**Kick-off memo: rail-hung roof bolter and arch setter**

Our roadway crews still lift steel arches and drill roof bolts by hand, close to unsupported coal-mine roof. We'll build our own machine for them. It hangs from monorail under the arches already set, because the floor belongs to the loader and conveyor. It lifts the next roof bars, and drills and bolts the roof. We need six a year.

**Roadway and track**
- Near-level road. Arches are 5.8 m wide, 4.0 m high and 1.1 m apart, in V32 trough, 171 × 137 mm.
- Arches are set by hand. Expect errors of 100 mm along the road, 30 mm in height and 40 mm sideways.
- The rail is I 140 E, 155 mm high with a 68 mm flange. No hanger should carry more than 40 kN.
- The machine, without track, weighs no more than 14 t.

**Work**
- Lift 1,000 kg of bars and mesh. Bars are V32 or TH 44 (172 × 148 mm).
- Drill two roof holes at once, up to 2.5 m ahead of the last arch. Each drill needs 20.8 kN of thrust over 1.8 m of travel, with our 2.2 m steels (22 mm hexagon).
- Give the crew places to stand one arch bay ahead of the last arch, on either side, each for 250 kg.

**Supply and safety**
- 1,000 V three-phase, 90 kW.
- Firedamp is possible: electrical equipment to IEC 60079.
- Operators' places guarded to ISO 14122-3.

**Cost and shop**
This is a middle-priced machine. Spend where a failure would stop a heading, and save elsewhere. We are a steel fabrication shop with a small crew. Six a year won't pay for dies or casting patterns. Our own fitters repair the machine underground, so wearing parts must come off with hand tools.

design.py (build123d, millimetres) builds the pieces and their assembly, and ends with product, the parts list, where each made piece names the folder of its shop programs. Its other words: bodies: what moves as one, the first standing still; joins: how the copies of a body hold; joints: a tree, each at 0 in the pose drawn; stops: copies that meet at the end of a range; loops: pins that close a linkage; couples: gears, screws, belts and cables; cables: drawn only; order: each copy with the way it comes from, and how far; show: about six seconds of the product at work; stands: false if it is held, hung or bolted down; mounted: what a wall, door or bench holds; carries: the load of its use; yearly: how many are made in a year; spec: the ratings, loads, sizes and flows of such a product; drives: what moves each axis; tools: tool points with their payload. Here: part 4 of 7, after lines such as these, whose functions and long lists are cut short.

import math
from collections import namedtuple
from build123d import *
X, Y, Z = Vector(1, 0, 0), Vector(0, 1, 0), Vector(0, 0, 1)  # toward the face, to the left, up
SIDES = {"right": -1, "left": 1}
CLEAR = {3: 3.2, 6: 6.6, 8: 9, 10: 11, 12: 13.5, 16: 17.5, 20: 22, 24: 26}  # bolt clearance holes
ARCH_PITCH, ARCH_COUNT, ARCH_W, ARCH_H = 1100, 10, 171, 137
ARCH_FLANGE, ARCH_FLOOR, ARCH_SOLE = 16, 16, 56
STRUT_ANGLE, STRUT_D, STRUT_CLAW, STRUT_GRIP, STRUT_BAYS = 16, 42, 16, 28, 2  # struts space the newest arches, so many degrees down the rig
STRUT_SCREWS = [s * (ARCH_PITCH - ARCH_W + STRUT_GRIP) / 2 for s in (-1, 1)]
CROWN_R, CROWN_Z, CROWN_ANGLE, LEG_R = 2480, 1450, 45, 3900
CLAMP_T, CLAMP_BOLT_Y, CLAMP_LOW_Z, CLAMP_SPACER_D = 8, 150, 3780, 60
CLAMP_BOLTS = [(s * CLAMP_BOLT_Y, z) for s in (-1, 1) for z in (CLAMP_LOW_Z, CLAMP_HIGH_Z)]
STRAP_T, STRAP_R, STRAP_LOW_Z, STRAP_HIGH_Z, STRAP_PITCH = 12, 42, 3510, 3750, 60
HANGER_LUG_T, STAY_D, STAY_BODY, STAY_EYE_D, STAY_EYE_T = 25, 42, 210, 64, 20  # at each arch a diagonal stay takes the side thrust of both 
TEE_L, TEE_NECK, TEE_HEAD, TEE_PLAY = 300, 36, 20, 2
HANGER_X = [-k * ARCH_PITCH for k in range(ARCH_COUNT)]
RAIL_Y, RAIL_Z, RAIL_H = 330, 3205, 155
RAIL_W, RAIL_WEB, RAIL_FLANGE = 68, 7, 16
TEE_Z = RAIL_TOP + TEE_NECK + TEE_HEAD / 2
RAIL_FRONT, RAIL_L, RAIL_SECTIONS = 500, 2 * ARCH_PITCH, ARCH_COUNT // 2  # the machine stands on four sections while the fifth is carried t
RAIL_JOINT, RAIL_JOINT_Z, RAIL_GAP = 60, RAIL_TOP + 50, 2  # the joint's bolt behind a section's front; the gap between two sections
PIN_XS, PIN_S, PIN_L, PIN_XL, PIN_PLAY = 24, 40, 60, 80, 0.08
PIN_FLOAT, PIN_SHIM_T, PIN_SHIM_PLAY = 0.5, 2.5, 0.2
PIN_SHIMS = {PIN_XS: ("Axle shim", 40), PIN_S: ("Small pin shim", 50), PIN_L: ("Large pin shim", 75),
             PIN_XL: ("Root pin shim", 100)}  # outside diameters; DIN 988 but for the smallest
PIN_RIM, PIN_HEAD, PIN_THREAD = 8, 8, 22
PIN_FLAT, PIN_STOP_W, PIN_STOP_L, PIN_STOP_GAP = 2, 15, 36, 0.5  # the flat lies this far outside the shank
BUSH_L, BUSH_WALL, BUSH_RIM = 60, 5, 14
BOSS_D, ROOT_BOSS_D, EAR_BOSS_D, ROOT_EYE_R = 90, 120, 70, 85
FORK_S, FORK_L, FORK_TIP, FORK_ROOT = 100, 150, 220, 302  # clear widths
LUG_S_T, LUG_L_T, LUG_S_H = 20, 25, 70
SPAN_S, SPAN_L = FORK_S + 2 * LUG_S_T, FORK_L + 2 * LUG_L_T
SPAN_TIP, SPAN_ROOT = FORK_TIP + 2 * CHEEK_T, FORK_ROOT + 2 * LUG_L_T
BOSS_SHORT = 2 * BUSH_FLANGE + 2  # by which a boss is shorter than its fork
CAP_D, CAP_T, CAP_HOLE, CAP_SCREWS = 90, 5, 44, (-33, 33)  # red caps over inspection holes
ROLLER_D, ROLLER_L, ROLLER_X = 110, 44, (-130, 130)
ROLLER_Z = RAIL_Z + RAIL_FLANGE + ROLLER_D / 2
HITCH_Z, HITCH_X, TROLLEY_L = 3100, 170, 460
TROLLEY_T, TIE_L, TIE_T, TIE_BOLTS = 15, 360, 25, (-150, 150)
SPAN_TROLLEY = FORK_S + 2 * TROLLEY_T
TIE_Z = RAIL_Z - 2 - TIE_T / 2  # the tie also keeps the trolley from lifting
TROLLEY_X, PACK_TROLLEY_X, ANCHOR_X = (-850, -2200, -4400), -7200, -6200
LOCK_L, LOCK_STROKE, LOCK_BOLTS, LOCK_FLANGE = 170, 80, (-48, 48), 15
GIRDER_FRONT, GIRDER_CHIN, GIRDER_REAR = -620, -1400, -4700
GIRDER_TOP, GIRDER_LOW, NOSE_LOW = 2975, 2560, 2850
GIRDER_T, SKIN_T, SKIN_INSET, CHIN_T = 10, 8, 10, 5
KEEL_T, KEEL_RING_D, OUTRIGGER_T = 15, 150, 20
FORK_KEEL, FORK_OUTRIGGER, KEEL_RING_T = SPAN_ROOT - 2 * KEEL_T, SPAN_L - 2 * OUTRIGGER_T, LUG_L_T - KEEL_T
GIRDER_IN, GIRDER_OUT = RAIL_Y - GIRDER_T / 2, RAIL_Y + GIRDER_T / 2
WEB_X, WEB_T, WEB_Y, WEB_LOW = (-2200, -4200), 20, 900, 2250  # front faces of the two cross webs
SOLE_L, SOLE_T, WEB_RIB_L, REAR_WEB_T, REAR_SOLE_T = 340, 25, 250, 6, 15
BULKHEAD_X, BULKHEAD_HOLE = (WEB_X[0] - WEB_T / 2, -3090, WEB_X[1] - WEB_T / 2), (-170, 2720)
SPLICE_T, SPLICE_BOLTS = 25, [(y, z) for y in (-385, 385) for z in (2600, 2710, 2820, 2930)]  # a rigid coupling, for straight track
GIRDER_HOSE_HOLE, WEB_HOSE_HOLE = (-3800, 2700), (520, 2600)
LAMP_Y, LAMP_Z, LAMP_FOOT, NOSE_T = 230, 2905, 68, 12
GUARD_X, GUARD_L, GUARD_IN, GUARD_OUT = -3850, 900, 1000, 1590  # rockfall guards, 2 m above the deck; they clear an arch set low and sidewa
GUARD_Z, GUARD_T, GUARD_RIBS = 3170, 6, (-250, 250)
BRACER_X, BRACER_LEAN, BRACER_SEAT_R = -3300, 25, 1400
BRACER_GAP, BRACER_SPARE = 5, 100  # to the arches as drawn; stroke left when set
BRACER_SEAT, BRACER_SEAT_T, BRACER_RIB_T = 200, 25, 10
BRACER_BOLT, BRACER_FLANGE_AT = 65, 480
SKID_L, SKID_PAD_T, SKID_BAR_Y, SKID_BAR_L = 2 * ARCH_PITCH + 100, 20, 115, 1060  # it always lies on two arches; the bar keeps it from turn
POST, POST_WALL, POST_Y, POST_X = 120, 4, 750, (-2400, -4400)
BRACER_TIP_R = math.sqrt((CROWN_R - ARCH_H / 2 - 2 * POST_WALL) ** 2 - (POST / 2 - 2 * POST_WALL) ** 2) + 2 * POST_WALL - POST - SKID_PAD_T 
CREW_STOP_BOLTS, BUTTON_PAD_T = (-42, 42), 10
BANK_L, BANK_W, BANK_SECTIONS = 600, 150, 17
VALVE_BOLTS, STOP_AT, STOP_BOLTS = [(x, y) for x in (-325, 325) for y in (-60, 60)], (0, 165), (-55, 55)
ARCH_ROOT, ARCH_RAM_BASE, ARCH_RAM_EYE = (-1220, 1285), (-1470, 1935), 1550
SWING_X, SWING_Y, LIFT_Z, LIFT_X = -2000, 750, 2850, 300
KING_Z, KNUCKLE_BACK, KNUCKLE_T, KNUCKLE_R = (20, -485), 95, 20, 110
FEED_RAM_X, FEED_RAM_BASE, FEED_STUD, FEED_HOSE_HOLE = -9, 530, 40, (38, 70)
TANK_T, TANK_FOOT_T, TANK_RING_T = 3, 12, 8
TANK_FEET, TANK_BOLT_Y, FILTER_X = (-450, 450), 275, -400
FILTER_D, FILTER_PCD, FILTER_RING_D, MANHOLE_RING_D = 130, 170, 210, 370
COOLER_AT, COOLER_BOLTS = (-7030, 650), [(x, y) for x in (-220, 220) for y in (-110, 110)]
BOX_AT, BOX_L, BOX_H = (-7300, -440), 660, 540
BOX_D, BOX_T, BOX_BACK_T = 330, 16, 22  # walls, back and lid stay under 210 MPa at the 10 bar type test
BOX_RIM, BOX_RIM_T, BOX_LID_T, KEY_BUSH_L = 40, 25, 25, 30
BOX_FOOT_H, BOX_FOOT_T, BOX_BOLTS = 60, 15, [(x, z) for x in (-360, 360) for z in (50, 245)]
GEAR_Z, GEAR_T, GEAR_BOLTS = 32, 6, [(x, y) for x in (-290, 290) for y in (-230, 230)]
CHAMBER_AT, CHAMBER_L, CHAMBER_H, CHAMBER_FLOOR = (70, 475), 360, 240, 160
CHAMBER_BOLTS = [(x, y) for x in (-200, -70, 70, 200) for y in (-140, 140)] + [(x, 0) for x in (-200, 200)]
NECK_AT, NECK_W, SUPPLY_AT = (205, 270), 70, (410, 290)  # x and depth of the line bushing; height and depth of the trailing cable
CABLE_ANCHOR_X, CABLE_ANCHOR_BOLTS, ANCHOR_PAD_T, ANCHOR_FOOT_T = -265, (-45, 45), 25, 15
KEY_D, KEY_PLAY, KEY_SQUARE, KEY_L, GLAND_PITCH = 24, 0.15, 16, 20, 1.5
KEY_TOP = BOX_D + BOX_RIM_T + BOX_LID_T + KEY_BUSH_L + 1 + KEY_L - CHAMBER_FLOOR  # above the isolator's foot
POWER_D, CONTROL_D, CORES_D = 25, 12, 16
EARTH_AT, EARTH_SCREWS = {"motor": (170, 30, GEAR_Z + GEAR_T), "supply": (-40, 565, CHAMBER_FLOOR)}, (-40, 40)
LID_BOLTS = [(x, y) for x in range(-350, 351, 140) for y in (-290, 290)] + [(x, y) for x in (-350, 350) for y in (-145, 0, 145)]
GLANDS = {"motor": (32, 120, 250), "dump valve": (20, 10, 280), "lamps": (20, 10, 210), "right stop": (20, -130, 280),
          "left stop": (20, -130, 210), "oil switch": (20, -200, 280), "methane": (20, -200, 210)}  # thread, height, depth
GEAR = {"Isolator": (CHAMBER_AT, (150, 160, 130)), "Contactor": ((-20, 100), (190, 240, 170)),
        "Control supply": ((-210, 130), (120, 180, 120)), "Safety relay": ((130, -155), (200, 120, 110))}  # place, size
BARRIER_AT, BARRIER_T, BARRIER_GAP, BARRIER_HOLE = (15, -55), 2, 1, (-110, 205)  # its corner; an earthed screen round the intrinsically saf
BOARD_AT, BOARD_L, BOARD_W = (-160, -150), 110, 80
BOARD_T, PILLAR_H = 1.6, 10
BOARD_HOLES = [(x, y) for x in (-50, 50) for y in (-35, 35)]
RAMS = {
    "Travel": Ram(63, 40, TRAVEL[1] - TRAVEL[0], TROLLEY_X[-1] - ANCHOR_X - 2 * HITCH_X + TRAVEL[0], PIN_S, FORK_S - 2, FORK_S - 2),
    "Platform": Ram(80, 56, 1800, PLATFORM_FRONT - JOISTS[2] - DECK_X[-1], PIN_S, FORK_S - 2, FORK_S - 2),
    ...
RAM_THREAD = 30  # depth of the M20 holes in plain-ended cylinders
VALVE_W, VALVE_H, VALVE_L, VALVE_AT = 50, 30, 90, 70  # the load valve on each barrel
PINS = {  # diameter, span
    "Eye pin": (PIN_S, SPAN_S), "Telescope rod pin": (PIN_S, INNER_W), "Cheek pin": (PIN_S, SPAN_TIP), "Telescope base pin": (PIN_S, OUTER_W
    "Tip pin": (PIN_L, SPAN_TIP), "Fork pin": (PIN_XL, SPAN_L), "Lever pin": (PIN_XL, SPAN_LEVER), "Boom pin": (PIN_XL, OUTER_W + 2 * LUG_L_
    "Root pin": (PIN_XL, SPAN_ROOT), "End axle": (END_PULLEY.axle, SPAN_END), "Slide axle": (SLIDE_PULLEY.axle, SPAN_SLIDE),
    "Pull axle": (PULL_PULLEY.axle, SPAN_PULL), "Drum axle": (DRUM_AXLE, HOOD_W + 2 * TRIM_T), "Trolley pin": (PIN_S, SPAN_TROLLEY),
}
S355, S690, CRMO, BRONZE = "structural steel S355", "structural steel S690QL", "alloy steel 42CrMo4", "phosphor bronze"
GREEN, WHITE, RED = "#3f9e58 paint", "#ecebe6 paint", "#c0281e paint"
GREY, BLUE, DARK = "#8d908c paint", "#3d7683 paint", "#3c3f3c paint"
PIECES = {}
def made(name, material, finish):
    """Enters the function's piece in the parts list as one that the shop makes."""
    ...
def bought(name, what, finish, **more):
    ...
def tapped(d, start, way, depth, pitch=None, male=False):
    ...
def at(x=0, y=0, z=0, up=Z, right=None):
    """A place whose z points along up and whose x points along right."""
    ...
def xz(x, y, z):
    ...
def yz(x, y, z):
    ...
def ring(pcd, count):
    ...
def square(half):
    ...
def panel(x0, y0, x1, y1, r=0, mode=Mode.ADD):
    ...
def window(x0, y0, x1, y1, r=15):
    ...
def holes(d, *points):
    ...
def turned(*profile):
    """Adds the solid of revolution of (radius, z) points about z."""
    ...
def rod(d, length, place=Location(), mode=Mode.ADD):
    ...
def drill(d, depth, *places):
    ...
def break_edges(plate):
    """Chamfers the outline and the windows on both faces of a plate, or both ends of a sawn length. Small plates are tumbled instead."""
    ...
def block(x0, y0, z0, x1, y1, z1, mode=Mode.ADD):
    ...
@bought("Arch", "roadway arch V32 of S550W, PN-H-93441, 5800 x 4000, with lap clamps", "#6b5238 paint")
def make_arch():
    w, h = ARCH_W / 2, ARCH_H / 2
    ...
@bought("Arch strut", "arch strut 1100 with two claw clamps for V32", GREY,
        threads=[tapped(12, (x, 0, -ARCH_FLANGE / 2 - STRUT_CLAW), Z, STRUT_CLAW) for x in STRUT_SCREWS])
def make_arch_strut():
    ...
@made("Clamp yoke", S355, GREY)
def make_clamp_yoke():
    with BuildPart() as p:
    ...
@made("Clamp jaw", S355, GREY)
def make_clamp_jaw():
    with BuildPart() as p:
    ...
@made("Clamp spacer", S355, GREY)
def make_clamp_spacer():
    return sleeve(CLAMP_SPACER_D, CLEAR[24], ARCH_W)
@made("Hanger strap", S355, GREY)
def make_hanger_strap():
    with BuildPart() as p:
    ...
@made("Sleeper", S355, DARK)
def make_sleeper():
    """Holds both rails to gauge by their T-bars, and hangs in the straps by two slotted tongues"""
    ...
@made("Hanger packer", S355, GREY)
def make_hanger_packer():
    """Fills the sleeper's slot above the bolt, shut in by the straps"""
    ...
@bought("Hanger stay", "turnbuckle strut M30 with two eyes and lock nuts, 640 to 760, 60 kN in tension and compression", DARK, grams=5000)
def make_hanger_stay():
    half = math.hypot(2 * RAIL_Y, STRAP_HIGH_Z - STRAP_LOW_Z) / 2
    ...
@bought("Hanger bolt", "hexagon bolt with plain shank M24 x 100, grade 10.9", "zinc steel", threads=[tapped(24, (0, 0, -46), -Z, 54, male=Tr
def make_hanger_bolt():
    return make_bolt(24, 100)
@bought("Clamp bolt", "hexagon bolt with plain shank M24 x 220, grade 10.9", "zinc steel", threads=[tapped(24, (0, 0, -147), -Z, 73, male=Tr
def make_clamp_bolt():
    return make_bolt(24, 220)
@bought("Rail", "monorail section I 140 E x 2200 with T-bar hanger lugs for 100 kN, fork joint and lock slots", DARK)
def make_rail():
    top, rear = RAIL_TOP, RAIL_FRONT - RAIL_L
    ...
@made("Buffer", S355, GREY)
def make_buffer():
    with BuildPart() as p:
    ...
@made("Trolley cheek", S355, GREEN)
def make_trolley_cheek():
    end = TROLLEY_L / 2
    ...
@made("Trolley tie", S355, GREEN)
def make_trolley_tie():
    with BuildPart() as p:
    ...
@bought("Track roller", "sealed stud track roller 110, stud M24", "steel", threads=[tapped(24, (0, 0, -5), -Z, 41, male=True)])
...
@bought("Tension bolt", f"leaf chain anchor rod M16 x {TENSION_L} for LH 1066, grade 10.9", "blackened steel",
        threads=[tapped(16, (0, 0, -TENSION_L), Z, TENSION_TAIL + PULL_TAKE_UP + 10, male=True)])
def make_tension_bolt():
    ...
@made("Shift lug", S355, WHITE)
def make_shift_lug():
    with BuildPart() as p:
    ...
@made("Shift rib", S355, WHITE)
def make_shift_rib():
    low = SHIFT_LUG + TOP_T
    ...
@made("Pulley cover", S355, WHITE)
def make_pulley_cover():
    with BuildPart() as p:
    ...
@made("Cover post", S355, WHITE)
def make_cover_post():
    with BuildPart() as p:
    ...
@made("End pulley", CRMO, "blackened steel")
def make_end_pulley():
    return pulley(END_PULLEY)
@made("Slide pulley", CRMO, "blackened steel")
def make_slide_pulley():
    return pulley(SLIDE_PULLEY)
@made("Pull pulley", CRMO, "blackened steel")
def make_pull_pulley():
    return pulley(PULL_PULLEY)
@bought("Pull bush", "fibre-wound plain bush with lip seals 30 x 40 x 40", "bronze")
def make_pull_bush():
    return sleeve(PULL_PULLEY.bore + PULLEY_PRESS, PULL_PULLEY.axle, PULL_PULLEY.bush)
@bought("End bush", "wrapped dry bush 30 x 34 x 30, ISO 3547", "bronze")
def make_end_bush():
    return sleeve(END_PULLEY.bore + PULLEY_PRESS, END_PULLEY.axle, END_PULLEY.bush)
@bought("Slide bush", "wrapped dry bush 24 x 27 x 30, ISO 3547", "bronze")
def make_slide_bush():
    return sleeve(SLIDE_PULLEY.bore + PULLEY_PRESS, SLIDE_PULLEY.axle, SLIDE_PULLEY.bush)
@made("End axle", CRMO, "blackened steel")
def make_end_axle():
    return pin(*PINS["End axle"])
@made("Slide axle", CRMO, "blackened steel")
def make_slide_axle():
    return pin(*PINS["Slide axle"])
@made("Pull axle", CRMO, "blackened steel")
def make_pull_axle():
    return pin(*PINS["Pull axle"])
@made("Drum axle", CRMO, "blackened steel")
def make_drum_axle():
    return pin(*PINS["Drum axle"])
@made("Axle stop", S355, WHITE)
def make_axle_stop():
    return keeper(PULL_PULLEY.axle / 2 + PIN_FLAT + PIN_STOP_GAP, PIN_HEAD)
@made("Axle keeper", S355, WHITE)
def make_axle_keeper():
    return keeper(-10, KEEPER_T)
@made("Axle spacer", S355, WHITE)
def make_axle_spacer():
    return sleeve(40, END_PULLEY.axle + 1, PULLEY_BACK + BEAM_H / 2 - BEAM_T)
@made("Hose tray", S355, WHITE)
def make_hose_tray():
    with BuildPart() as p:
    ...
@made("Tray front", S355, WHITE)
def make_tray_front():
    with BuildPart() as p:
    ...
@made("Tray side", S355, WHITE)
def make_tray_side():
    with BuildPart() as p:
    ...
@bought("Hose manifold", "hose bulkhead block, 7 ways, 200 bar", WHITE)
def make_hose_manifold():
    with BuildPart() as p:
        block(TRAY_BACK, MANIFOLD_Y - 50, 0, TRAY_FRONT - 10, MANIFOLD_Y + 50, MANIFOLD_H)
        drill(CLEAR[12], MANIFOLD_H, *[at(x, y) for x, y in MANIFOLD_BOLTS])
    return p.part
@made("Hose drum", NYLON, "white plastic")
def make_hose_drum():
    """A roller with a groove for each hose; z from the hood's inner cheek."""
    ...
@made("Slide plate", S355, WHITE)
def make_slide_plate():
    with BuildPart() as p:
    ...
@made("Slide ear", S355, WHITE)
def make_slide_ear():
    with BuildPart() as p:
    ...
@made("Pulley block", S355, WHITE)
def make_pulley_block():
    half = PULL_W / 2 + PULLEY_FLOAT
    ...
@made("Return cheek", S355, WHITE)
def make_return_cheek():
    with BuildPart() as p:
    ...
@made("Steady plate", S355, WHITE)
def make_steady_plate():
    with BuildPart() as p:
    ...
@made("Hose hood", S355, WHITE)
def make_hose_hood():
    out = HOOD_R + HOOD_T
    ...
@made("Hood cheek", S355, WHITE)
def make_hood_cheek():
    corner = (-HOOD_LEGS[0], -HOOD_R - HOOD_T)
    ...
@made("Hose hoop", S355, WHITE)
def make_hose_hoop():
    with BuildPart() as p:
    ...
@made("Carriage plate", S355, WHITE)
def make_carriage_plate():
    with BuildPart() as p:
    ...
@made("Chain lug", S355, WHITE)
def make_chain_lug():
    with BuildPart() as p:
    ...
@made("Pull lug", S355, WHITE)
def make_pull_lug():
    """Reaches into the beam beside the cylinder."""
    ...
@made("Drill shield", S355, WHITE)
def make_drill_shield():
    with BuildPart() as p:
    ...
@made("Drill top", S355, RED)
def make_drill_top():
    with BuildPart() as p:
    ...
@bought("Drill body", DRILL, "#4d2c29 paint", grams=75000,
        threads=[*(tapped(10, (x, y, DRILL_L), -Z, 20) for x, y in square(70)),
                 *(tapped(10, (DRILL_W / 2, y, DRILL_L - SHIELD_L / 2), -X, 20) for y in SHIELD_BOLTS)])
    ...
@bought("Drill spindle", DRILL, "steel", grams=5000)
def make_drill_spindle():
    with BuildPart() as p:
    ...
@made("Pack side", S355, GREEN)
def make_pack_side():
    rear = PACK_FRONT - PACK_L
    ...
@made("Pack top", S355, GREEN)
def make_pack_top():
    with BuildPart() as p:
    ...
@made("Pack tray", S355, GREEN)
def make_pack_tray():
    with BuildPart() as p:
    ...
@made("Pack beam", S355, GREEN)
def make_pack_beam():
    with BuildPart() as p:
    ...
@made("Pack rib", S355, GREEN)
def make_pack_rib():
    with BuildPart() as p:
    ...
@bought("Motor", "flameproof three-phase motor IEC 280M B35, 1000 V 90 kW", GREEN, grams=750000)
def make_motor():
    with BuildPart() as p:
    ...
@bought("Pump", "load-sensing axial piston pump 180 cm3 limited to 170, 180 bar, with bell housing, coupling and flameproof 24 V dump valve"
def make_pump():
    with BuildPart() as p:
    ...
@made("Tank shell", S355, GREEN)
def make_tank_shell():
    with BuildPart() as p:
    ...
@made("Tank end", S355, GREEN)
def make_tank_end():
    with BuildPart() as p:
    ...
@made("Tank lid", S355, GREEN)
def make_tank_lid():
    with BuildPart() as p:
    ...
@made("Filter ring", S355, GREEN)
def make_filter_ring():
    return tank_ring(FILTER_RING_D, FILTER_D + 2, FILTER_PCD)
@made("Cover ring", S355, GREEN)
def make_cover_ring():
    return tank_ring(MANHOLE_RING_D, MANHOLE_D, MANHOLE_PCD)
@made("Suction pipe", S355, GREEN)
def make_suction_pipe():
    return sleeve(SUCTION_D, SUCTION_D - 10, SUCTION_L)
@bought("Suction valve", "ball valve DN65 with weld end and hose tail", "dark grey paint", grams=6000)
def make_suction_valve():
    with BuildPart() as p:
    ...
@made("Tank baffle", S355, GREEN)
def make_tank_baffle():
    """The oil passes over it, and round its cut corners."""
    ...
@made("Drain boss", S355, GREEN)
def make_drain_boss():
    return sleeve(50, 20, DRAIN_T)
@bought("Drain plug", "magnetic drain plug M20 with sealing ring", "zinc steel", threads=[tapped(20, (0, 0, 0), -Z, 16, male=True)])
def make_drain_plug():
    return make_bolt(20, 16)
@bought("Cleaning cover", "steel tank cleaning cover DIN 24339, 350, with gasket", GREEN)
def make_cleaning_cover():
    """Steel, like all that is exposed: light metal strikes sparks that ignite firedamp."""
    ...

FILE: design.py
@made("Tank foot", S355, GREEN)
def make_tank_foot():
    with BuildPart() as p:
        with BuildSketch():
            RectangleRounded(80, 2 * TANK_BOLT_Y + 44, 10)
            holes(CLEAR[12], (0, -TANK_BOLT_Y), (0, TANK_BOLT_Y))
        extrude(amount=TANK_FOOT_T / 2, both=True)
        break_edges(p)
    return p.part


@bought("Filter", "tank-top return filter 10 um with breather, level and temperature switch", "dark grey paint", grams=9000)
def make_filter():
    with BuildPart() as p:
        turned((0, -380), (FILTER_D / 2, -380), (FILTER_D / 2, 0), (100, 0), (100, 15), (65, 15), (65, 100), (50, 115), (0, 115))
        rod(50, 100, at(0, 0, 60, -X))
        drill(CLEAR[10], 15, *[at(x, y) for x, y in ring(FILTER_PCD, 4)])
    return p.part


@bought("Cooler", "oil-water shell cooler 30 kW", "dark grey paint", grams=45000)
def make_cooler():
    with BuildPart() as p:
        rod(160, 800, at(-400, 0, 140, X))
        for s in (-1, 1):
            rod(200, 50, at(s * 380, 0, 140, X * s))
            rod(55, 130, at(s * 310, 0, 140))
            block(s * 220 - 25, -135, 0, s * 220 + 25, 135, 12)
            block(s * 220 - 25, -60, 12, s * 220 + 25, 60, 120)
        drill(CLEAR[12], 12, *[at(x, y) for x, y in COOLER_BOLTS])
    return p.part


# ================================================================ Flameproof switch box: x along it, y up, z from its back toward the lid
def gear_place(name):
    """The isolator lies on its side in its chamber; the rest stand on the gear plate."""
    return at(*GEAR[name][0], CHAMBER_FLOOR, right=Y) if name == "Isolator" else at(*GEAR[name][0], GEAR_Z + GEAR_T)


def gear_screws(name):
    return [(gear_place(name) * Pos(0, s * (GEAR[name][1][1] / 2 + 12))).position for s in (-1, 1)]


def earth_screws(name):
    return [Vector(EARTH_AT[name]) + X * x for x in EARTH_SCREWS]


RIM_HOLES = LID_BOLTS + [(CHAMBER_AT[0] + x, CHAMBER_AT[1] + y) for x, y in CHAMBER_BOLTS]
CHAMBER_SCREWS = gear_screws("Isolator") + earth_screws("supply")
ANCHOR_HOLES = [(CABLE_ANCHOR_X + x, BOX_H / 2 + ANCHOR_PAD_T, SUPPLY_AT[1]) for x in CABLE_ANCHOR_BOLTS]
SUPPLY_GLAND, BUSHING_SEAT = (CHAMBER_AT[0] - CHAMBER_L / 2, *SUPPLY_AT), (NECK_AT[0], BOX_H / 2 - BOX_T, NECK_AT[1])


@bought("Switch box shell", "flameproof enclosure Ex db I Mb, IEC 60079-1, 660 x 540 x 355, with a separate isolator chamber, tested to 10 bar", GREEN,
        threads=[*(tapped(12, (x, y, BOX_D + BOX_RIM_T), -Z, BOX_RIM_T) for x, y in RIM_HOLES),
                 *(tapped(8, (x, y, GEAR_Z), -Z, 15) for x, y in GEAR_BOLTS),
                 *(tapped(6, spot, -Z, 12) for spot in CHAMBER_SCREWS), *(tapped(12, spot, -Y, ANCHOR_PAD_T) for spot in ANCHOR_HOLES),
                 tapped(32, SUPPLY_GLAND, X, BOX_T, GLAND_PITCH), tapped(32, BUSHING_SEAT, Y, 2 * BOX_T, GLAND_PITCH),
                 *(tapped(d, (BOX_L / 2, high, deep), -X, BOX_T, GLAND_PITCH) for d, high, deep in GLANDS.values())])
def make_switch_box_shell():
    sole = -BOX_H / 2 - BOX_FOOT_H
    with BuildPart() as p:
        for (x, y), length, h, floor in (((0, 0), BOX_L, BOX_H, BOX_BACK_T), (CHAMBER_AT, CHAMBER_L, CHAMBER_H, CHAMBER_FLOOR)):
            block(x - length / 2, y - h / 2, floor - BOX_BACK_T, x + length / 2, y + h / 2, BOX_D)
            with BuildSketch(Plane(at(x, y, BOX_D))):
                RectangleRounded(length + 2 * BOX_RIM, h + 2 * BOX_RIM, 20)
            extrude(amount=BOX_RIM_T)
            with BuildSketch(Plane(at(x, y, floor))):
                RectangleRounded(length - 2 * BOX_T, h - 2 * BOX_T, 8)
            extrude(amount=BOX_D + BOX_RIM_T, mode=Mode.SUBTRACT)
        for x in (NECK_AT[0], 2 * CHAMBER_AT[0] - NECK_AT[0]):
            rod(NECK_W, CHAMBER_AT[1] - (CHAMBER_H + BOX_H) / 2, at(x, BOX_H / 2, NECK_AT[1], Y))
        with Locations((CABLE_ANCHOR_X, BOX_H / 2, SUPPLY_AT[1])):
            block(-60, 0, -30, 60, ANCHOR_PAD_T, 30)
        for s in (-1, 1):
            with Locations((s * (BOX_L / 2 - 10), sole, 0)):
                block(-10, 0, 20, 10, BOX_FOOT_H, BOX_D - 20)
                block(s * 28 - 38, 0, 20, s * 28 + 38, BOX_FOOT_T, BOX_D - 20)
        for x, y in GEAR_BOLTS:
            rod(30, GEAR_Z, at(x, y))
        drill(8, 15, *[at(x, y, GEAR_Z, -Z) for x, y in GEAR_BOLTS])
        drill(12, BOX_RIM_T, *[at(x, y, BOX_D) for x, y in RIM_HOLES])
        drill(6, 12, *[at(*spot, -Z) for spot in CHAMBER_SCREWS])
        drill(12, ANCHOR_PAD_T, *[at(*spot, -Y) for spot in ANCHOR_HOLES])
        drill(32, BOX_T, at(*SUPPLY_GLAND, X))
        drill(32, CHAMBER_AT[1] - BOX_H / 2, at(*BUSHING_SEAT, Y))
        drill(CLEAR[12], BOX_FOOT_T, *[at(x, sole, z, Y) for x, z in BOX_BOLTS])
        for d, high, deep in GLANDS.values():
            drill(d, BOX_T, at(BOX_L / 2, high, deep, -X))
    return p.part


@bought("Switch box lid", "main lid, certified with its enclosure Ex db I Mb", GREEN)
def make_switch_box_lid():
    with BuildPart() as p:
        with BuildSketch():
            RectangleRounded(BOX_L + 2 * BOX_RIM, BOX_H + 2 * BOX_RIM, 20)
            holes(CLEAR[12], *LID_BOLTS)
        extrude(amount=BOX_LID_T)
    return p.part


@bought("Chamber lid", "lid with 55 mm flameproof shaft bush, certified with its enclosure Ex db I Mb", GREEN)
def make_chamber_lid():
    with BuildPart() as p:
        with BuildSketch():
            RectangleRounded(CHAMBER_L + 2 * BOX_RIM, CHAMBER_H + 2 * BOX_RIM, 20)
            holes(CLEAR[12], *CHAMBER_BOLTS)
        extrude(amount=BOX_LID_T)
        rod(50, BOX_LID_T + KEY_BUSH_L)
        drill(KEY_D, BOX_LID_T + KEY_BUSH_L, at())
    return p.part


@bought("Cable anchor", "rubber-lined strain clamp for a 25 mm trailing cable, 5 kN", "zinc steel")
def make_cable_anchor():
    """Stands on z = 0; the cable runs along x."""
    high = SUPPLY_AT[0] - BOX_H / 2 - ANCHOR_PAD_T
    with BuildPart() as p:
        block(-60, -30, 0, 60, 30, ANCHOR_FOOT_T)
        block(-25, -10, 0, 25, 10, high)
        block(-25, -36, high - 22, 25, 36, high + 22)
        for y in (-25, 25):
            rod(16, 10, at(0, y, high + 22))
        drill(POWER_D, 50, yz(-25, 0, high))
        drill(CLEAR[12], ANCHOR_FOOT_T, *[at(x) for x in CABLE_ANCHOR_BOLTS])
    return p.part


@bought("Isolator handle", "padlockable isolator handle with lid interlock, for a 16 mm square", RED, grams=600)
def make_isolator_handle():
    """Switched on, it lies across both lids, and its end shrouds a bolt of the main one."""
    reach = CHAMBER_AT[1] - (BOX_H + BOX_RIM) / 2
    with BuildPart() as p:
        rod(46, KEY_L + 6)
        block(-reach, -11, 8, 0, 11, KEY_L + 6)
        rod(36, KEY_L + 28, at(-reach, 0, -22))
        with BuildSketch():
            Rectangle(KEY_SQUARE + KEY_PLAY, KEY_SQUARE + KEY_PLAY)
        extrude(amount=KEY_L, mode=Mode.SUBTRACT)
        drill(CLEAR[8], KEY_L + 6, at())
    return p.part


def switchgear(name, shaft=0):
    """A housed device with a foot at each end and a row of terminals on top."""
    w, h, deep = GEAR[name][1]
    with BuildPart() as p:
        block(-w / 2, -h / 2, 0, w / 2, h / 2, deep - 40)
        block(-w / 2, 30 - h / 2, deep - 40, w / 2, h / 2 - 30, deep)
        block(-20, -h / 2 - 22, 0, 20, h / 2 + 22, 8)
        drill(CLEAR[6], 8, *[at(0, s * (h / 2 + 12)) for s in (-1, 1)])
        if shaft:
            rod(KEY_D - KEY_PLAY, shaft - KEY_L)
            block(-KEY_SQUARE / 2, -KEY_SQUARE / 2, 0, KEY_SQUARE / 2, KEY_SQUARE / 2, shaft)
            drill(8, 16, at(z=shaft, up=-Z))
    return p.part


@made("Gear plate", S355, GREY)
def make_gear_plate():
    with BuildPart() as p:
        with BuildSketch():
            RectangleRounded(BOX_L - 2 * BOX_T - 10, BOX_H - 2 * BOX_T - 10, 15)
            holes(CLEAR[8], *GEAR_BOLTS)
            holes(6, *[(v.X, v.Y) for name in GEAR if name != "Isolator" for v in gear_screws(name)], *[(v.X, v.Y) for v in earth_screws("motor")])
            holes(3, *[(BOARD_AT[0] + x, BOARD_AT[1] + y) for x, y in BOARD_HOLES])
        extrude(amount=GEAR_T / 2, both=True)
    return p.part


BARRIER_LEGS = (BOX_L / 2 - BOX_T - BARRIER_GAP - BARRIER_AT[0], BOX_H / 2 - BOX_T - BARRIER_GAP + BARRIER_AT[1])
BARRIER_H = BOX_D + BOX_RIM_T - BARRIER_GAP - GEAR_Z - GEAR_T


@made("Barrier", S355, GREY)
def make_barrier():
    """A sheet folded to an L, from its outer corner."""
    with BuildPart() as p:
        with BuildSketch():
            panel(0, -BOX_H, BOX_L, 0, 2.5 * BARRIER_T)
            window(BARRIER_T, -BOX_H, BOX_L, -BARRIER_T, 1.5 * BARRIER_T)
            panel(0, -BARRIER_LEGS[1], BARRIER_LEGS[0], 0, mode=Mode.INTERSECT)
        extrude(amount=BARRIER_H)
        drill(FEED_HOSE_HOLE[0], BARRIER_T, yz(0, BARRIER_HOLE[0] - BARRIER_AT[1], BARRIER_HOLE[1] - GEAR_Z - GEAR_T))
    return p.part


@bought("Isolator", "isolator 1000 V 125 A with fuses and key shaft", "dark grey plastic", grams=4000, threads=[tapped(8, (0, 0, KEY_TOP), -Z, 16)])
def make_isolator():
    return switchgear("Isolator", KEY_TOP)


@bought("Safety relay", "safety relay 24 V 4 A, PL d, force-guided, with monitored start, contactor feedback, "
        "and two-channel inputs and a 12 V sensor supply that are intrinsically safe, Ex ia I", "yellow plastic", grams=1500)
def make_safety_relay():
    return switchgear("Safety relay")


@bought("Contactor", "vacuum contactor 1000 V 160 A, 24 V coil, with mirror contact, overload and earth-leakage relay", "light grey plastic", grams=8000)
def make_contactor():
    return switchgear("Contactor")


@bought("Control supply", "control transformer and rectifier 1000 V to 24 V 120 W, with primary fuses", "blue plastic", grams=5000)
def make_control_supply():
    return switchgear("Control supply")


@bought("Earth bar", "earth terminal bar, 3 x 25 mm2", "brass", material="brass")
def make_earth_bar():
    with BuildPart() as p:
        block(-50, -10, 0, 50, 10, 8)
        block(-28, -10, 8, 28, 10, 22)
        drill(CLEAR[6], 8, *[at(x) for x in EARTH_SCREWS])
    return p.part


@made("Stop board", "FR4", "green")
def make_stop_board():
    with BuildPart() as p:
        with BuildSketch():
            Rectangle(BOARD_L, BOARD_W)
            holes(CLEAR[3], *BOARD_HOLES)
        extrude(amount=BOARD_T)
    return p.part


@bought("Board pillar", "spacer 6 x 3.2 x 10", "white plastic", material="PA6")
def make_board_pillar():
    return sleeve(6, CLEAR[3], PILLAR_H)


def gland(d, cable_d):
    with BuildPart() as p:
        with BuildSketch():
            RegularPolygon(0.65 * d, 6, major_radius=False)
        extrude(amount=10)
        rod(1.2 * d, 45)
        rod(d, BOX_T, at(up=-Z))
        drill(cable_d, 70, at(z=-20))
    return p.part


@bought("Power gland", "flameproof cable gland M32 x 1.5", "brass", threads=[tapped(32, (0, 0, 0), -Z, BOX_T, GLAND_PITCH, True)])
def make_power_gland():
    return gland(32, POWER_D)


@bought("Control gland", "flameproof cable gland M20 x 1.5", "brass", threads=[tapped(20, (0, 0, 0), -Z, BOX_T, GLAND_PITCH, True)])
def make_control_gland():
    return gland(20, CONTROL_D)


@bought("Line bushing", "flameproof line bushing M32 x 1.5 with three potted cores, 1000 V 100 A", "brass",
        threads=[tapped(32, (0, 0, 0), -Z, BOX_T, GLAND_PITCH, True)])
def make_line_bushing():
    return gland(32, CORES_D)


# ================================================================ Controls
@bought("Valve bank", "load-sensing lever valve bank, 17 sections, 180 bar, with main and port relief valves, water cock and gauge", WHITE, grams=95000)
def make_valve_bank():
    with BuildPart() as p:
        block(-BANK_L / 2 - 45, -80, 0, BANK_L / 2 + 45, 80, 15)
        block(-BANK_L / 2, -BANK_W / 2, 15, BANK_L / 2, BANK_W / 2, 150)
        for k in range(BANK_SECTIONS):
            x = 35 * (k - BANK_SECTIONS // 2)
            block(x - 15, -55, 150, x + 15, 70, 215)
            rod(10, 170, at(x, 40, 210) * Rot(-15, 0, 0))
            rod(24, 40, at(x, 40, 210) * Rot(-15, 0, 0) * Pos(0, 0, 160))
        block(225, -70, 150, 265, -20, 380)
        rod(100, 50, at(245, -70, 400, Y))
        drill(CLEAR[12], 15, *[at(x, y) for x, y in VALVE_BOLTS])
    return p.part


@bought("Stop button", "intrinsically safe emergency stop, two contacts, with start push and loop terminals, 12 V", RED, grams=1200)
def make_stop_button():
    with BuildPart() as p:
        block(-65, -15, 0, 65, 15, 8)
        block(-42, -42, 0, 42, 42, 70)
        turned((0, 70), (14, 70), (14, 90), (30, 90), (30, 100), (20, 108), (0, 110))
        rod(22, 12, at(-20, 42, 50, Y))
        drill(CLEAR[6], 8, *[at(x) for x in STOP_BOLTS])
    return p.part


@bought("Crew stop button", "intrinsically safe emergency stop, two contacts, 12 V", RED, grams=500)
def make_crew_stop_button():
    with BuildPart() as p:
        block(-52, -15, 0, 52, 15, 8)
        block(-30, -30, 0, 30, 30, 45)
        turned((0, 45), (12, 45), (12, 57), (25, 57), (25, 65), (17, 71), (0, 72))
        drill(CLEAR[6], 8, *[at(x) for x in CREW_STOP_BOLTS])
    return p.part


@made("Button pad", S355, GREEN)
def make_button_pad():
    with BuildPart() as p:
        with BuildSketch():
            RectangleRounded(120, 70, 10)
            holes(6, *[(x, 0) for x in CREW_STOP_BOLTS])
        extrude(amount=BUTTON_PAD_T / 2, both=True)
    return p.part


@bought("Lamp", "flameproof LED work lamp 24 V 20 W", WHITE, grams=2500)
def make_lamp():
    with BuildPart() as p:
        block(-LAMP_FOOT - 18, -25, 0, 25, 25, 10)
        turned((0, 0), (22, 0), (22, 20), (50, 70), (50, 100), (44, 100), (44, 96), (0, 96))
        drill(CLEAR[12], 10, at(-LAMP_FOOT))
    return p.part


@bought("Methane monitor", "intrinsically safe methane monitor with two trip contacts 12 V 2 W", "yellow plastic", grams=900)
def make_methane_monitor():
    with BuildPart() as p:
        block(-LAMP_FOOT - 18, -25, 0, 25, 25, 10)
        block(-45, -35, 0, 45, 35, 55)
        rod(30, 75)
        drill(CLEAR[12], 10, at(-LAMP_FOOT))
    return p.part


# ================================================================ Cylinders: the barrel along z from its base, the rod along z up to its end
def ram_sizes(ram):
    """Outside diameter; where the bore starts, the gland starts and the barrel ends; the piston's length."""
    start = ram.neck + ram.pin / 2 + 14 + 0.2 * ram.bore if ram.pin else RAM_THREAD + 10
    piston = round(0.6 * ram.bore)
    gland_at = start + piston + ram.stroke
    return {63: 73, 80: 95, 100: 118, 125: 145, 160: 185}[ram.bore], start, gland_at, gland_at + round(0.55 * ram.bore), piston


def ram_eye(pin_d, width):
    """A bushed eye, with its grease nipple on x."""
    rod(1.8 * pin_d, width, at(0, -width / 2, 0, Y))
    rod(8, 0.9 * pin_d + 10, at(up=X))
    drill(pin_d, width, at(0, -width / 2, 0, Y))


def ram_barrel(ram, flange_at=0, valve_turn=0):
    d, start, gland_at, end, _ = ram_sizes(ram)
    base, valve = ram.neck + round(0.83 * ram.pin), start + VALVE_AT
    with BuildPart() as p:
        turned((0, base), (d / 2, base), (d / 2, end - 4), (d / 2 - 4, end), (ram.rod / 2 + 0.1, end), (ram.rod / 2 + 0.1, gland_at),
               (ram.bore / 2, gland_at), (ram.bore / 2, start), (0, start))
        if ram.pin:
            ram_eye(ram.pin, ram.base_w)
            if ram.neck:
                block(-0.6 * ram.pin, -ram.base_w / 2, 0.6 * ram.pin, 0.6 * ram.pin, ram.base_w / 2, base)
        elif not flange_at:
            drill(20, RAM_THREAD, at())
        # The counterbalance valve, and the pipe to the rod side
        with Locations(Rot(0, 0, valve_turn)):
            block(d / 2 - 4, -VALVE_W / 2, valve, d / 2 + VALVE_H, VALVE_W / 2, valve + VALVE_L)
            rod(14, gland_at - valve - VALVE_L - 10, at(d / 2 + 12, 0, valve + VALVE_L))
            block(d / 2 - 4, -14, gland_at - 30, d / 2 + 24, 14, gland_at)
        if flange_at:
            with BuildSketch(Plane.XY.offset(flange_at)):
                RectangleRounded(170, 170, 15)
                holes(ram.bore + 2, (0, 0))
                holes(CLEAR[16], *square(BRACER_BOLT))
            extrude(amount=BRACER_SEAT_T)
    return p.part

def ram_rod(ram, stud=0):
    _, start, _, _, piston = ram_sizes(ram)
    with BuildPart() as p:
        rod(ram.bore - 0.2, piston, at(z=start - ram.closed))
        rod(ram.rod, ram.closed - start, at(z=start - ram.closed))
        if ram.pin:
            ram_eye(ram.pin, ram.eye_w)
        elif stud:
            rod(20, stud)
        else:
            drill(20, RAM_THREAD, at(up=-Z))
    return p.part


def ram_name(kind):
    ram = RAMS[kind]
    return f"hydraulic cylinder {ram.bore}/{ram.rod} x {ram.stroke}, 180 bar, with counterbalance valve" + " and bushed, greased eyes" * bool(ram.pin)


@bought("Travel barrel", ram_name("Travel"), GREEN)
def make_travel_barrel():
    return ram_barrel(RAMS["Travel"])


@bought("Travel rod", ram_name("Travel"), "chrome")
def make_travel_rod():
    return ram_rod(RAMS["Travel"])


@bought("Platform barrel", ram_name("Platform"), GREEN)
def make_platform_barrel():
    return ram_barrel(RAMS["Platform"])


@bought("Platform rod", ram_name("Platform"), "chrome")
def make_platform_rod():
    return ram_rod(RAMS["Platform"])


@bought("Arch lift barrel", ram_name("Arch lift"), GREEN)
def make_arch_lift_barrel():
    return ram_barrel(RAMS["Arch lift"])


@bought("Arch lift rod", ram_name("Arch lift"), "chrome")
def make_arch_lift_rod():
    return ram_rod(RAMS["Arch lift"])


@bought("Lift barrel", ram_name("Lift"), GREEN)
def make_lift_barrel():
    return ram_barrel(RAMS["Lift"])


@bought("Lift rod", ram_name("Lift"), "chrome")
def make_lift_rod():
    return ram_rod(RAMS["Lift"])


@bought("Swing barrel", ram_name("Swing"), GREEN)
def make_swing_barrel():
    return ram_barrel(RAMS["Swing"])


@bought("Swing rod", ram_name("Swing"), "chrome")
def make_swing_rod():
    return ram_rod(RAMS["Swing"])


@bought("Drill telescope barrel", ram_name("Drill telescope"), GREEN)
def make_drill_telescope_barrel():
    return ram_barrel(RAMS["Drill telescope"])


@bought("Drill telescope rod", ram_name("Drill telescope"), "chrome")
def make_drill_telescope_rod():
    return ram_rod(RAMS["Drill telescope"])


@bought("Arch telescope barrel", ram_name("Arch telescope"), GREEN)
def make_arch_telescope_barrel():
    return ram_barrel(RAMS["Arch telescope"], valve_turn=90)


@bought("Arch telescope rod", ram_name("Arch telescope"), "chrome")
def make_arch_telescope_rod():
    return ram_rod(RAMS["Arch telescope"])


@bought("Crank barrel", ram_name("Crank"), GREEN)
def make_crank_barrel():
    return ram_barrel(RAMS["Crank"])


@bought("Crank rod", ram_name("Crank"), "chrome")
def make_crank_rod():
    return ram_rod(RAMS["Crank"])


@bought("Wrist barrel", ram_name("Wrist"), GREEN)
def make_wrist_barrel():
    return ram_barrel(RAMS["Wrist"])


@bought("Wrist rod", ram_name("Wrist"), "chrome")
def make_wrist_rod():
    return ram_rod(RAMS["Wrist"])


@bought("Shift barrel", ram_name("Shift"), WHITE, threads=[tapped(20, (0, 0, 0), Z, RAM_THREAD)])
def make_shift_barrel():
    return ram_barrel(RAMS["Shift"])


@bought("Shift rod", ram_name("Shift"), "chrome", threads=[tapped(20, (0, 0, 0), -Z, RAM_THREAD)])
def make_shift_rod():
    return ram_rod(RAMS["Shift"])


@bought("Feed barrel", ram_name("Feed"), WHITE, threads=[tapped(20, (0, 0, 0), Z, RAM_THREAD)])
def make_feed_barrel():
    return ram_barrel(RAMS["Feed"])


@bought("Feed rod", ram_name("Feed"), "chrome", threads=[tapped(20, (0, 0, 0), Z, FEED_STUD, male=True)])
def make_feed_rod():
    return ram_rod(RAMS["Feed"], FEED_STUD)


@bought("Bracer barrel", ram_name("Bracer"), GREEN)
def make_bracer_barrel():
    return ram_barrel(RAMS["Bracer"], flange_at=BRACER_FLANGE_AT)


@bought("Bracer rod", ram_name("Bracer"), "chrome", threads=[tapped(20, (0, 0, 0), -Z, RAM_THREAD)])
def make_bracer_rod():
    return ram_rod(RAMS["Bracer"])


# ================================================================ Standard fasteners: grade 10.9, set with threadlocker
HEXAGON = {8: (13, 5.3), 10: (16, 6.4), 12: (18, 7.5), 16: (24, 10), 20: (30, 12.5), 24: (36, 15)}  # across flats, head height
NUT_H = {12: 10.8, 16: 14.8, 20: 18, 24: 21.5}


def make_bolt(d, length):
    with BuildPart() as p:
        with BuildSketch():
            RegularPolygon(HEXAGON[d][0] / 2, 6, major_radius=False)
        extrude(amount=HEXAGON[d][1])
        rod(d, length, at(up=-Z))
    return p.part


def make_nut(d):
    with BuildPart() as p:
        with BuildSketch():
            RegularPolygon(HEXAGON[d][0] / 2, 6, major_radius=False)
            holes(d, (0, 0))
        extrude(amount=NUT_H[d])
    return p.part


def make_screw(d, length):
    """Socket cap screw."""
    with BuildPart() as p:
        rod({3: 5.5, 6: 10, 8: 13}[d], d)
        rod(d, length, at(up=-Z))
    return p.part


# ================================================================ Where each copy goes, what holds it, and in which order
PLACES, BODIES, JOINS, JOINTS, LOOPS, STOPS, COUPLES, DRIVES, TOOLS, CABLES = {}, {"track": []}, [], [], [], [], [], [], [], []
CHILD = {}  # the frame of each link
PUT = {}  # the bench and the step of each copy


def xyz(v):
    return [round(c, 7) for c in v]


def point(frame, *p):
    return (frame * Pos(*p)).position


def heading(frame, way):
    return point(frame, way) - frame.position


def last(piece):
    return f"{piece}-{len(PLACES[piece])}"

class Bench:
    """Puts copies on one link, in that link's frame, and records the steps."""

    def __init__(self, name, body, frame=Location(), steps=None):
        self.name, self.body, self.frame, self.steps = name, body, frame, [] if steps is None else steps

    def on(self, body, frame=None):
        return Bench(self.name, body, frame or self.frame, self.steps)

    def aside(self, name, frame=Location()):
        return Bench(name, self.body, self.frame * frame)

    def copy(self, piece, place):
        PLACES.setdefault(piece, []).append(self.frame * place)
        name = last(piece)
        BODIES.setdefault(self.body, []).append(name)
        return name

    def step(self, names, way, travel, then=None):
        """then: a second move outward, for what has no straight way in."""
        way = heading(self.frame, way).normalized()
        how = {"path": [xyz(way * travel), xyz(heading(self.frame, then))]} if then else {"from": xyz(way), "travel": travel}
        self.steps.append({"put": names, **(how if self.steps else {})})
        PUT.update({name: (self, self.steps[-1]) for name in names})

    def put(self, piece, place, way=None, weld=(), press=None, travel=250, then=None):
        """Without a way the copy comes from its own +z. Welds are MAG fillets, with 309L wire where a stainless rod meets plain steel."""
        name = self.copy(piece, place)
        self.step([name], way or heading(place, Z), travel, then)
        JOINS.extend([name, other, "weld"] for other in ([weld] if isinstance(weld, str) else weld))
        JOINS.extend([name, press, "press"] for _ in filter(None, [press]))
        return name

    def many(self, piece, places, travel=80, then=None):
        """Fasteners that all come from their own +z."""
        names = [self.copy(piece, place) for place in places]
        self.step(names, heading(places[0], Z), travel, then)
        return names

    def fit(self, group, way, travel=400, then=None):
        self.steps.append({"group": group.name, "steps": group.steps})
        self.step(["@" + group.name], way, travel, then)

    def bushes(self, boss, middle, fork, tip_d=BOSS_D):
        """Two bushes, and the nipple on the place's x."""
        piece, d = ("Bush", tip_d) if fork == FORK_TIP else ("Root bush", ROOT_BOSS_D)
        for turn in (0, 180):
            place = middle * Rot(turn, 0, 0) * Pos(0, 0, (BOSS_SHORT - fork) / 2)
            self.put(piece, place, heading(place, -Z), press=boss, travel=BUSH_L + 20)
        self.put("Grease nipple", middle * at(d / 2, up=X), travel=30)

    def dowels(self, face, spots, plate):
        """Half into each side of the joint that lies on the face."""
        JOINS.extend([name, plate, "press"] for name in self.many("Dowel", [face * Pos(x, y, 0) for x, y in spots]))

    def liner(self, plate, face, piece="Hose liner"):
        JOINS.append([self.put(piece, face, travel=40), plate, "glue"])

    def pin(self, piece, middle, lug, cap=None, then=None):
        """A pin that goes in along the place's z, its flat toward the place's x, with its cap and bolt. lug: the piece under its head."""
        d, span = PINS[piece]
        head, end = middle * Pos(0, 0, -span / 2), middle * Pos(0, 0, span / 2 + pin_proud(d))
        self.put(piece, head, heading(middle, -Z), travel=span + 15, then=then)
        if d in PIN_SHIMS:
            self.put(PIN_SHIMS[d][0], middle * Pos(0, 0, (span + PIN_SHIM_T) / 2), travel=50, then=then)
        self.put(cap or {PIN_XL: "Root pin cap", PIN_L: "Large pin cap"}.get(d, "Small pin cap"), end * Pos(0, 0, PIN_HEAD / 2), travel=50, then=then)
        self.many("Bolt M12x25", [end * Pos(0, 0, PIN_HEAD)], 50, then)
        self.pin_stop(self.frame * head * Pos(d / 2 + PIN_FLAT + PIN_STOP_GAP + PIN_STOP_W / 2, 0, -PIN_HEAD / 2), lug)

    @staticmethod
    def pin_stop(place, lug):
        """The stop is welded on as soon as its lug is in place."""
        k = min(range(len(PLACES[lug])), key=lambda n: (PLACES[lug][n].position - place.position).length)
        bench, step = PUT[f"{lug}-{k + 1}"]
        name = bench.copy("White pin stop" if PIECES[lug]["finish"] == WHITE else "Pin stop", bench.frame.inverse() * place)
        bench.steps.insert(bench.steps.index(step) + 1, {"put": [name], "from": xyz(heading(place, -Z)), "travel": 30})
        JOINS.append([name, f"{lug}-{k + 1}", "weld"])

    def cap_ends(self, beam, x, y, z):
        for s in (-1, 1):
            self.put("Beam cap", at(x, s * (y + POST_WALL / 2), z, Y * s), weld=beam)

    def red_cap(self, face):
        self.put("Red cap", face * Pos(0, 0, CAP_T / 2), travel=60)
        self.many("Screw M6x10", [face * Pos(0, y, CAP_T) for y in CAP_SCREWS])

    def crew_stop(self, face):
        self.put("Crew stop button", face, travel=60)
        self.many("Screw M6x16", [face * Pos(x, 0, 8) for x in CREW_STOP_BOLTS])

    def roller(self, face, wall, then=None, piece="Track roller"):
        """A track roller that stands out of a face along its z."""
        self.put(piece, face)
        self.many("Nut M24", [face * Pos(0, 0, -wall) * Rot(180, 0, 0)], 100, then)

    def unit(self, fixed, fixed_at, moving, moving_at, body, way, travel=400, then=None):
        """The two parts of a bought drive; the moving one belongs to another link."""
        pair = [self.copy(fixed, fixed_at), self.on(body).copy(moving, moving_at)]
        self.step(pair, way, travel, then)
        return pair


def joint(name, kind, on, moves, frame, axis, ends=None):
    JOINTS.append({"name": name, "type": kind, "on": on, "moves": moves, "at": xyz(frame.position), "axis": xyz(heading(frame, axis)),
                   **({"range": list(ends)} if ends else {})})
    CHILD[moves] = frame


def drive(name, by, rated, speed, peak=None):
    """Rated is no more than the drive gives in the middle of its range; the peak is that of its port relief, or of the 200 bar main relief. Load valves are the brakes."""
    DRIVES.append({"joint": name, "by": by, "rated": rated, "peak": peak or round(rated * 200 / 180), "speed": speed, "brake": True})


def stroke_stops(name, pair, ends):
    STOPS.extend({"joint": name, "at": end, "between": pair} for end in ends)


def swinging_ram(bench, name, kind, base, eye, pin_axis, moves, way, travel=400):
    """A cylinder pinned between the bench's link and the link that it moves; base and eye are in the bench's frame."""
    ram, along = RAMS[kind], (eye - base).normalized()
    place = at(*base, along, pin_axis.cross(along))
    out = (eye - base).length - ram.closed
    pair = bench.on(f"{name} barrel").unit(f"{kind} barrel", place, f"{kind} rod", place * Pos(0, 0, ram.closed + out), f"{name} rod", way, travel)
    joint(f"{name} barrel", "hinge", bench.body, f"{name} barrel", bench.frame * place, Y)
    joint(f"{name} rod", "slide", f"{name} barrel", f"{name} rod", bench.frame * place * Pos(0, 0, ram.closed), Z,
          (round(-out, 2), round(ram.stroke - out, 2)))
    LOOPS.append({"between": [f"{name} rod", moves], "at": xyz(point(bench.frame, eye)), "axis": xyz(heading(bench.frame, pin_axis))})
    return pair


def local(frame, other, *p):
    """A point of the other frame, in this one."""
    return point(frame.inverse() * other, *p)


line = Bench("machine", "track")  # the order of final assembly


def hanger_bolt(middle, grip, stay=0):
    line.many("Hanger bolt", [middle * Pos(0, 0, grip / 2)], 220)
    line.many("Nut M24", [middle * at(z=-grip / 2 - stay, up=-Z)])


def hang_track():
    arches = [line.put("Arch", Pos(HANGER_X[0], 0, 0))]
    leg = Pos(0, 0, CROWN_Z) * Rot(CROWN_ANGLE, 0, 0) * Pos(0, 0, CROWN_R - LEG_R) * Rot(STRUT_ANGLE, 0, 0)
    for x in HANGER_X[1:STRUT_BAYS + 1]:
        strut = leg * Pos(x + ARCH_PITCH / 2, 0, LEG_R + (ARCH_H - ARCH_FLANGE) / 2)
        line.put("Arch strut", strut, -X)
        arches.append(line.put("Arch", Pos(x, 0, 0), -X))
        line.many("Bolt M12x25", [strut * at(dx, 0, -ARCH_FLANGE / 2 - 25, -Z) for dx in STRUT_SCREWS])
    arches += [line.put("Arch", Pos(x, 0, 0), Z) for x in HANGER_X[len(arches):]]
    for k, x in enumerate(HANGER_X):
        b = line.aside(f"crown yoke {k + 1}", Pos(x, 0, 0))
        yoke = b.put("Clamp yoke", yz(0, 0, 0))
        for y, z in CLAMP_BOLTS[::2]:
            b.put("Clamp spacer", yz(0, y, z), weld=yoke)
        line.fit(b, -Z)
        for s in (-1, 1):
            line.put("Clamp jaw", yz(x + s * (ARCH_W + CLAMP_T) / 2, 0, 0), X * s)
        line.many("Clamp bolt", [yz(x + ARCH_W / 2 + CLAMP_T, y, z) for y, z in CLAMP_BOLTS], 240)
        line.many("Nut M24", [at(x - ARCH_W / 2 - CLAMP_T, y, z, -X) for y, z in CLAMP_BOLTS])
    grip, slope = HANGER_LUG_T + 2 * STRAP_T, math.degrees(math.atan2(STRAP_HIGH_Z - STRAP_LOW_Z, 2 * RAIL_Y))
    for k, x in enumerate(HANGER_X):
        rise = (-1) ** k  # the stays rise to left and right by turns
        rear, front = [[at(x + dx * (grip - STRAP_T) / 2, s * RAIL_Y, 0, X * dx, Y * dx) for s in SIDES.values()] for dx in (-1, 1)]
        line.many("Hanger strap", rear)
        line.put("Sleeper", yz(x, 0, 0))
        line.many("Hanger packer", [yz(x, s * RAIL_Y, STRAP_LOW_Z) for s in SIDES.values()])
        line.many("Hanger strap", front)
        line.put("Hanger stay", yz(x - (grip + STAY_EYE_T) / 2, 0, (STRAP_LOW_Z + STRAP_HIGH_Z) / 2) * Rot(0, 0, rise * slope), -X)
        for s in SIDES.values():
            for z, end in ((STRAP_LOW_Z, -1), (STRAP_HIGH_Z, 1)):
                hanger_bolt(yz(x, s * RAIL_Y, z), grip, STAY_EYE_T * (s * end == rise))
    for s in SIDES.values():
        for k in range(RAIL_SECTIONS):
            line.put("Rail", Pos(-k * RAIL_L, s * RAIL_Y, 0), -X, travel=TEE_L / 2 + HANGER_LUG_T, then=-Z * 250)
            if k:
                hanger_bolt(at(RAIL_FRONT - k * RAIL_L - RAIL_JOINT, s * RAIL_Y, RAIL_JOINT_Z, Y * s), RAIL_W)
        line.many("Bolt M12x60", [at(x, s * (RAIL_Y + RAIL_W / 2 + 60), TEE_Z, Y * s) for x in HANGER_X])  # their tips lock the T-bars
    return arches


def run_on_trolley(name, body, x, s):
    b = Bench(name, body, Pos(x, s * RAIL_Y, 0))
    b.put("Trolley tie", at(z=TIE_Z))
    for side in (-1, 1):
        half = b.aside(f"{name} half {side}")
        half.put("Trolley cheek", xz(0, side * (FORK_S + TROLLEY_T) / 2, 0))
        for dx in ROLLER_X:
            half.roller(at(dx, side * FORK_S / 2, ROLLER_Z, -Y * side), TROLLEY_T)
        b.fit(half, Y * side)
    b.many("Bolt M12x150", [at(dx, SPAN_TROLLEY / 2, TIE_Z, Y) for dx in TIE_BOLTS], 200)
    b.many("Nut M12", [at(dx, -SPAN_TROLLEY / 2, TIE_Z, -Y) for dx in TIE_BOLTS])
    return b


def fit_lock(name, body, x, s, out):
    """out: how far the bolt is drawn back from its locked place."""
    face = at(x, s * (RAIL_Y + SPAN_TROLLEY / 2), ROLLER_Z, Y * s)
    b = line.on(body)
    pair = b.unit("Lock barrel", face, "Lock bolt", face * Pos(0, 0, out), name, Y * s, 200)
    b.many("Bolt M12x30", [face * Pos(dx, 0, LOCK_FLANGE) for dx in LOCK_BOLTS])
    joint(name, "slide", body, name, face, Z, (-out, LOCK_STROKE - out))
    stroke_stops(name, pair, (-out, LOCK_STROKE - out))
    drive(name, pair, 15000, 40)


def weld_frame():
    b = Bench("frame", "frame")
    floor = GIRDER_LOW + SKIN_INSET
    bottom = b.put("Girder bottom", at(z=floor + SKIN_T / 2))
    sides = {s: b.put("Girder side", xz(0, s * RAIL_Y, 0), Y * s, weld=bottom) for s in SIDES.values()}
    both = list(sides.values())
    bulkheads = [b.put("Bulkhead", yz(x, 0, 0), Z, weld=[bottom, *both], travel=450) for x in BULKHEAD_X]
    b.put("Girder chin", Pos(GIRDER_CHIN, 0, floor + SKIN_T / 2) * Rot(0,
            -math.degrees(math.atan2(NOSE_LOW - GIRDER_LOW, GIRDER_FRONT - GIRDER_CHIN)), 0), -Z, weld=both, travel=450)
    top = b.put("Girder top", at(z=GIRDER_TOP - SKIN_INSET - SKIN_T / 2), weld=both)
    b.put("Girder nose", yz(GIRDER_FRONT + NOSE_T / 2, 0, 0), weld=both)
    b.put("Splice plate", yz(GIRDER_REAR - SPLICE_T / 2, 0, 0), -X, weld=both)
    webs = [b.put(piece, yz(x - WEB_T + t / 2, 0, 0), -Z, weld=both, travel=800)
            for piece, x, t in zip(("Cross web", "Rear web"), WEB_X, (WEB_T, REAR_WEB_T))]
    soles = [b.put(piece, at(x - WEB_T, 0, WEB_LOW + t / 2), -Z, weld=[web, *both])
             for piece, x, web, t in zip(("Sole plate", "Rear sole"), WEB_X, webs, (SOLE_T, REAR_SOLE_T))]
    keels = [b.put("Keel", xz(0, s * (SPAN_ROOT - KEEL_T) / 2, 0), -Z, weld=[bottom, webs[0]]) for s in SIDES.values()]
    b.put("Keel back", yz(WEB_X[0] + SKIN_T / 2, 0, WEB_LOW - 150), -X, weld=keels)
    for s, keel in zip(SIDES.values(), keels):
        for x, z in (ARCH_ROOT, ARCH_RAM_BASE):
            b.put("Keel ring", xz(x, s * (FORK_ROOT + KEEL_RING_T) / 2, z), -Y * s, weld=keel, travel=60, then=X * 500)
        for x in TROLLEY_X:
            doubler = b.put("Ear doubler", xz(x, s * (GIRDER_IN - SKIN_T / 2), 0), Z, weld=[sides[s], top])
            b.put("Ear boss", xz(x, s * RAIL_Y, HITCH_Z), Y * s, weld=[sides[s], doubler])
        for z in KING_Z:
            for dz in (-1, 1):
                b.put("Swing ear", at(SWING_X, s * SWING_Y, LIFT_Z + z + dz * (FORK_L + LUG_L_T) / 2), X, weld=webs[0])
        arms = [b.put("Outrigger", at(0, s * GIRDER_OUT, LIFT_Z + KING_Z[0] + dz * (SPAN_L - OUTRIGGER_T) / 2, Z * s), Y * s,
                      weld=[sides[s], webs[0]], travel=700) for dz in (-1, 1)]
        b.put("Web rib", xz(WEB_X[0] - WEB_T, s * SWING_Y, 0), Y * s, weld=[webs[0], soles[0], arms[0]], travel=400)
        ribs = [b.put("Bracer rib", at(BRACER_X + dx * (BRACER_SEAT + BRACER_RIB_T) / 2, 0, 0, X * s, Y * s), Y * s, weld=sides[s]) for dx in (-1, 1)]
        b.put("Bracer seat", bracer_axis(s) * Pos(0, 0, BRACER_SEAT_R - BRACER_SEAT_T / 2), weld=ribs)
        ribs = [b.put("Guard rib", at(GUARD_X + dx, 0, 0, X * s, Y * s), Y * s, weld=sides[s]) for dx in GUARD_RIBS]
        b.put("Guard roof", at(GUARD_X, s * (GUARD_IN + GUARD_OUT) / 2, GUARD_Z + GUARD_T / 2), weld=ribs)
    for s in SIDES.values():
        b.liner(sides[s], at(GIRDER_HOSE_HOLE[0], s * GIRDER_OUT, GIRDER_HOSE_HOLE[1], Y * s))
        b.liner(webs[1], yz(WEB_X[1] - WEB_T + REAR_WEB_T, s * WEB_HOSE_HOLE[0], WEB_HOSE_HOLE[1]))
    for x, bulkhead in zip(BULKHEAD_X, bulkheads):
        b.liner(bulkhead, yz(x + SKIN_T / 2, *BULKHEAD_HOLE))
    return b


def bracer_axis(s):
    """z toward the arch, y outward."""
    return Pos(BRACER_X, 0, CROWN_Z) * Rot(-s * BRACER_LEAN, 0, 90 - 90 * s)


def fit_bracer(b, side, s):
    name, axis = f"{side} bracer", bracer_axis(s)
    pair = b.unit("Bracer barrel", axis * at(z=BRACER_SEAT_R - BRACER_FLANGE_AT, right=-Y), "Bracer rod", axis * Pos(0, 0, BRACER_TIP_R), name,
                  heading(axis, Z), 700)
    b.many("Bolt M16x45", [axis * Pos(x, y, BRACER_SEAT_R + BRACER_SEAT_T) for x, y in square(BRACER_BOLT)])
    skid = Bench(f"{side} skid", name, axis * Pos(0, 0, BRACER_TIP_R))
    pad = skid.put("Skid pad", at(z=SKID_PAD_T / 2))
    beam = skid.put("Bracer skid", at(-SKID_L / 2, 0, SKID_PAD_T + POST / 2, X, Y), Z, weld=pad)
    for dx in (-1, 1):
        skid.put("Beam cap", at(dx * (SKID_L + POST_WALL) / 2, 0, SKID_PAD_T + POST / 2, X * dx), weld=beam)
    skid.put("Skid bar", at(0, SKID_BAR_Y, SKID_PAD_T, -Z), weld=pad)
    b.fit(skid, heading(axis, Z), SKID_BAR_L)
    b.on(name, skid.frame).many("Bolt M20x50", [at(z=SKID_PAD_T + POST_WALL)], 200)
    ends = (BRACER_GAP + BRACER_SPARE - RAMS["Bracer"].stroke, BRACER_GAP)
    joint(name, "slide", "frame", name, skid.frame, Z, ends)
    stroke_stops(name, pair, ends[:1])
    stroke_stops(name, [beam, ARCHES[round(-BRACER_X / ARCH_PITCH)]], ends[1:])
    drive(name, pair, 27000, 50, 30000)
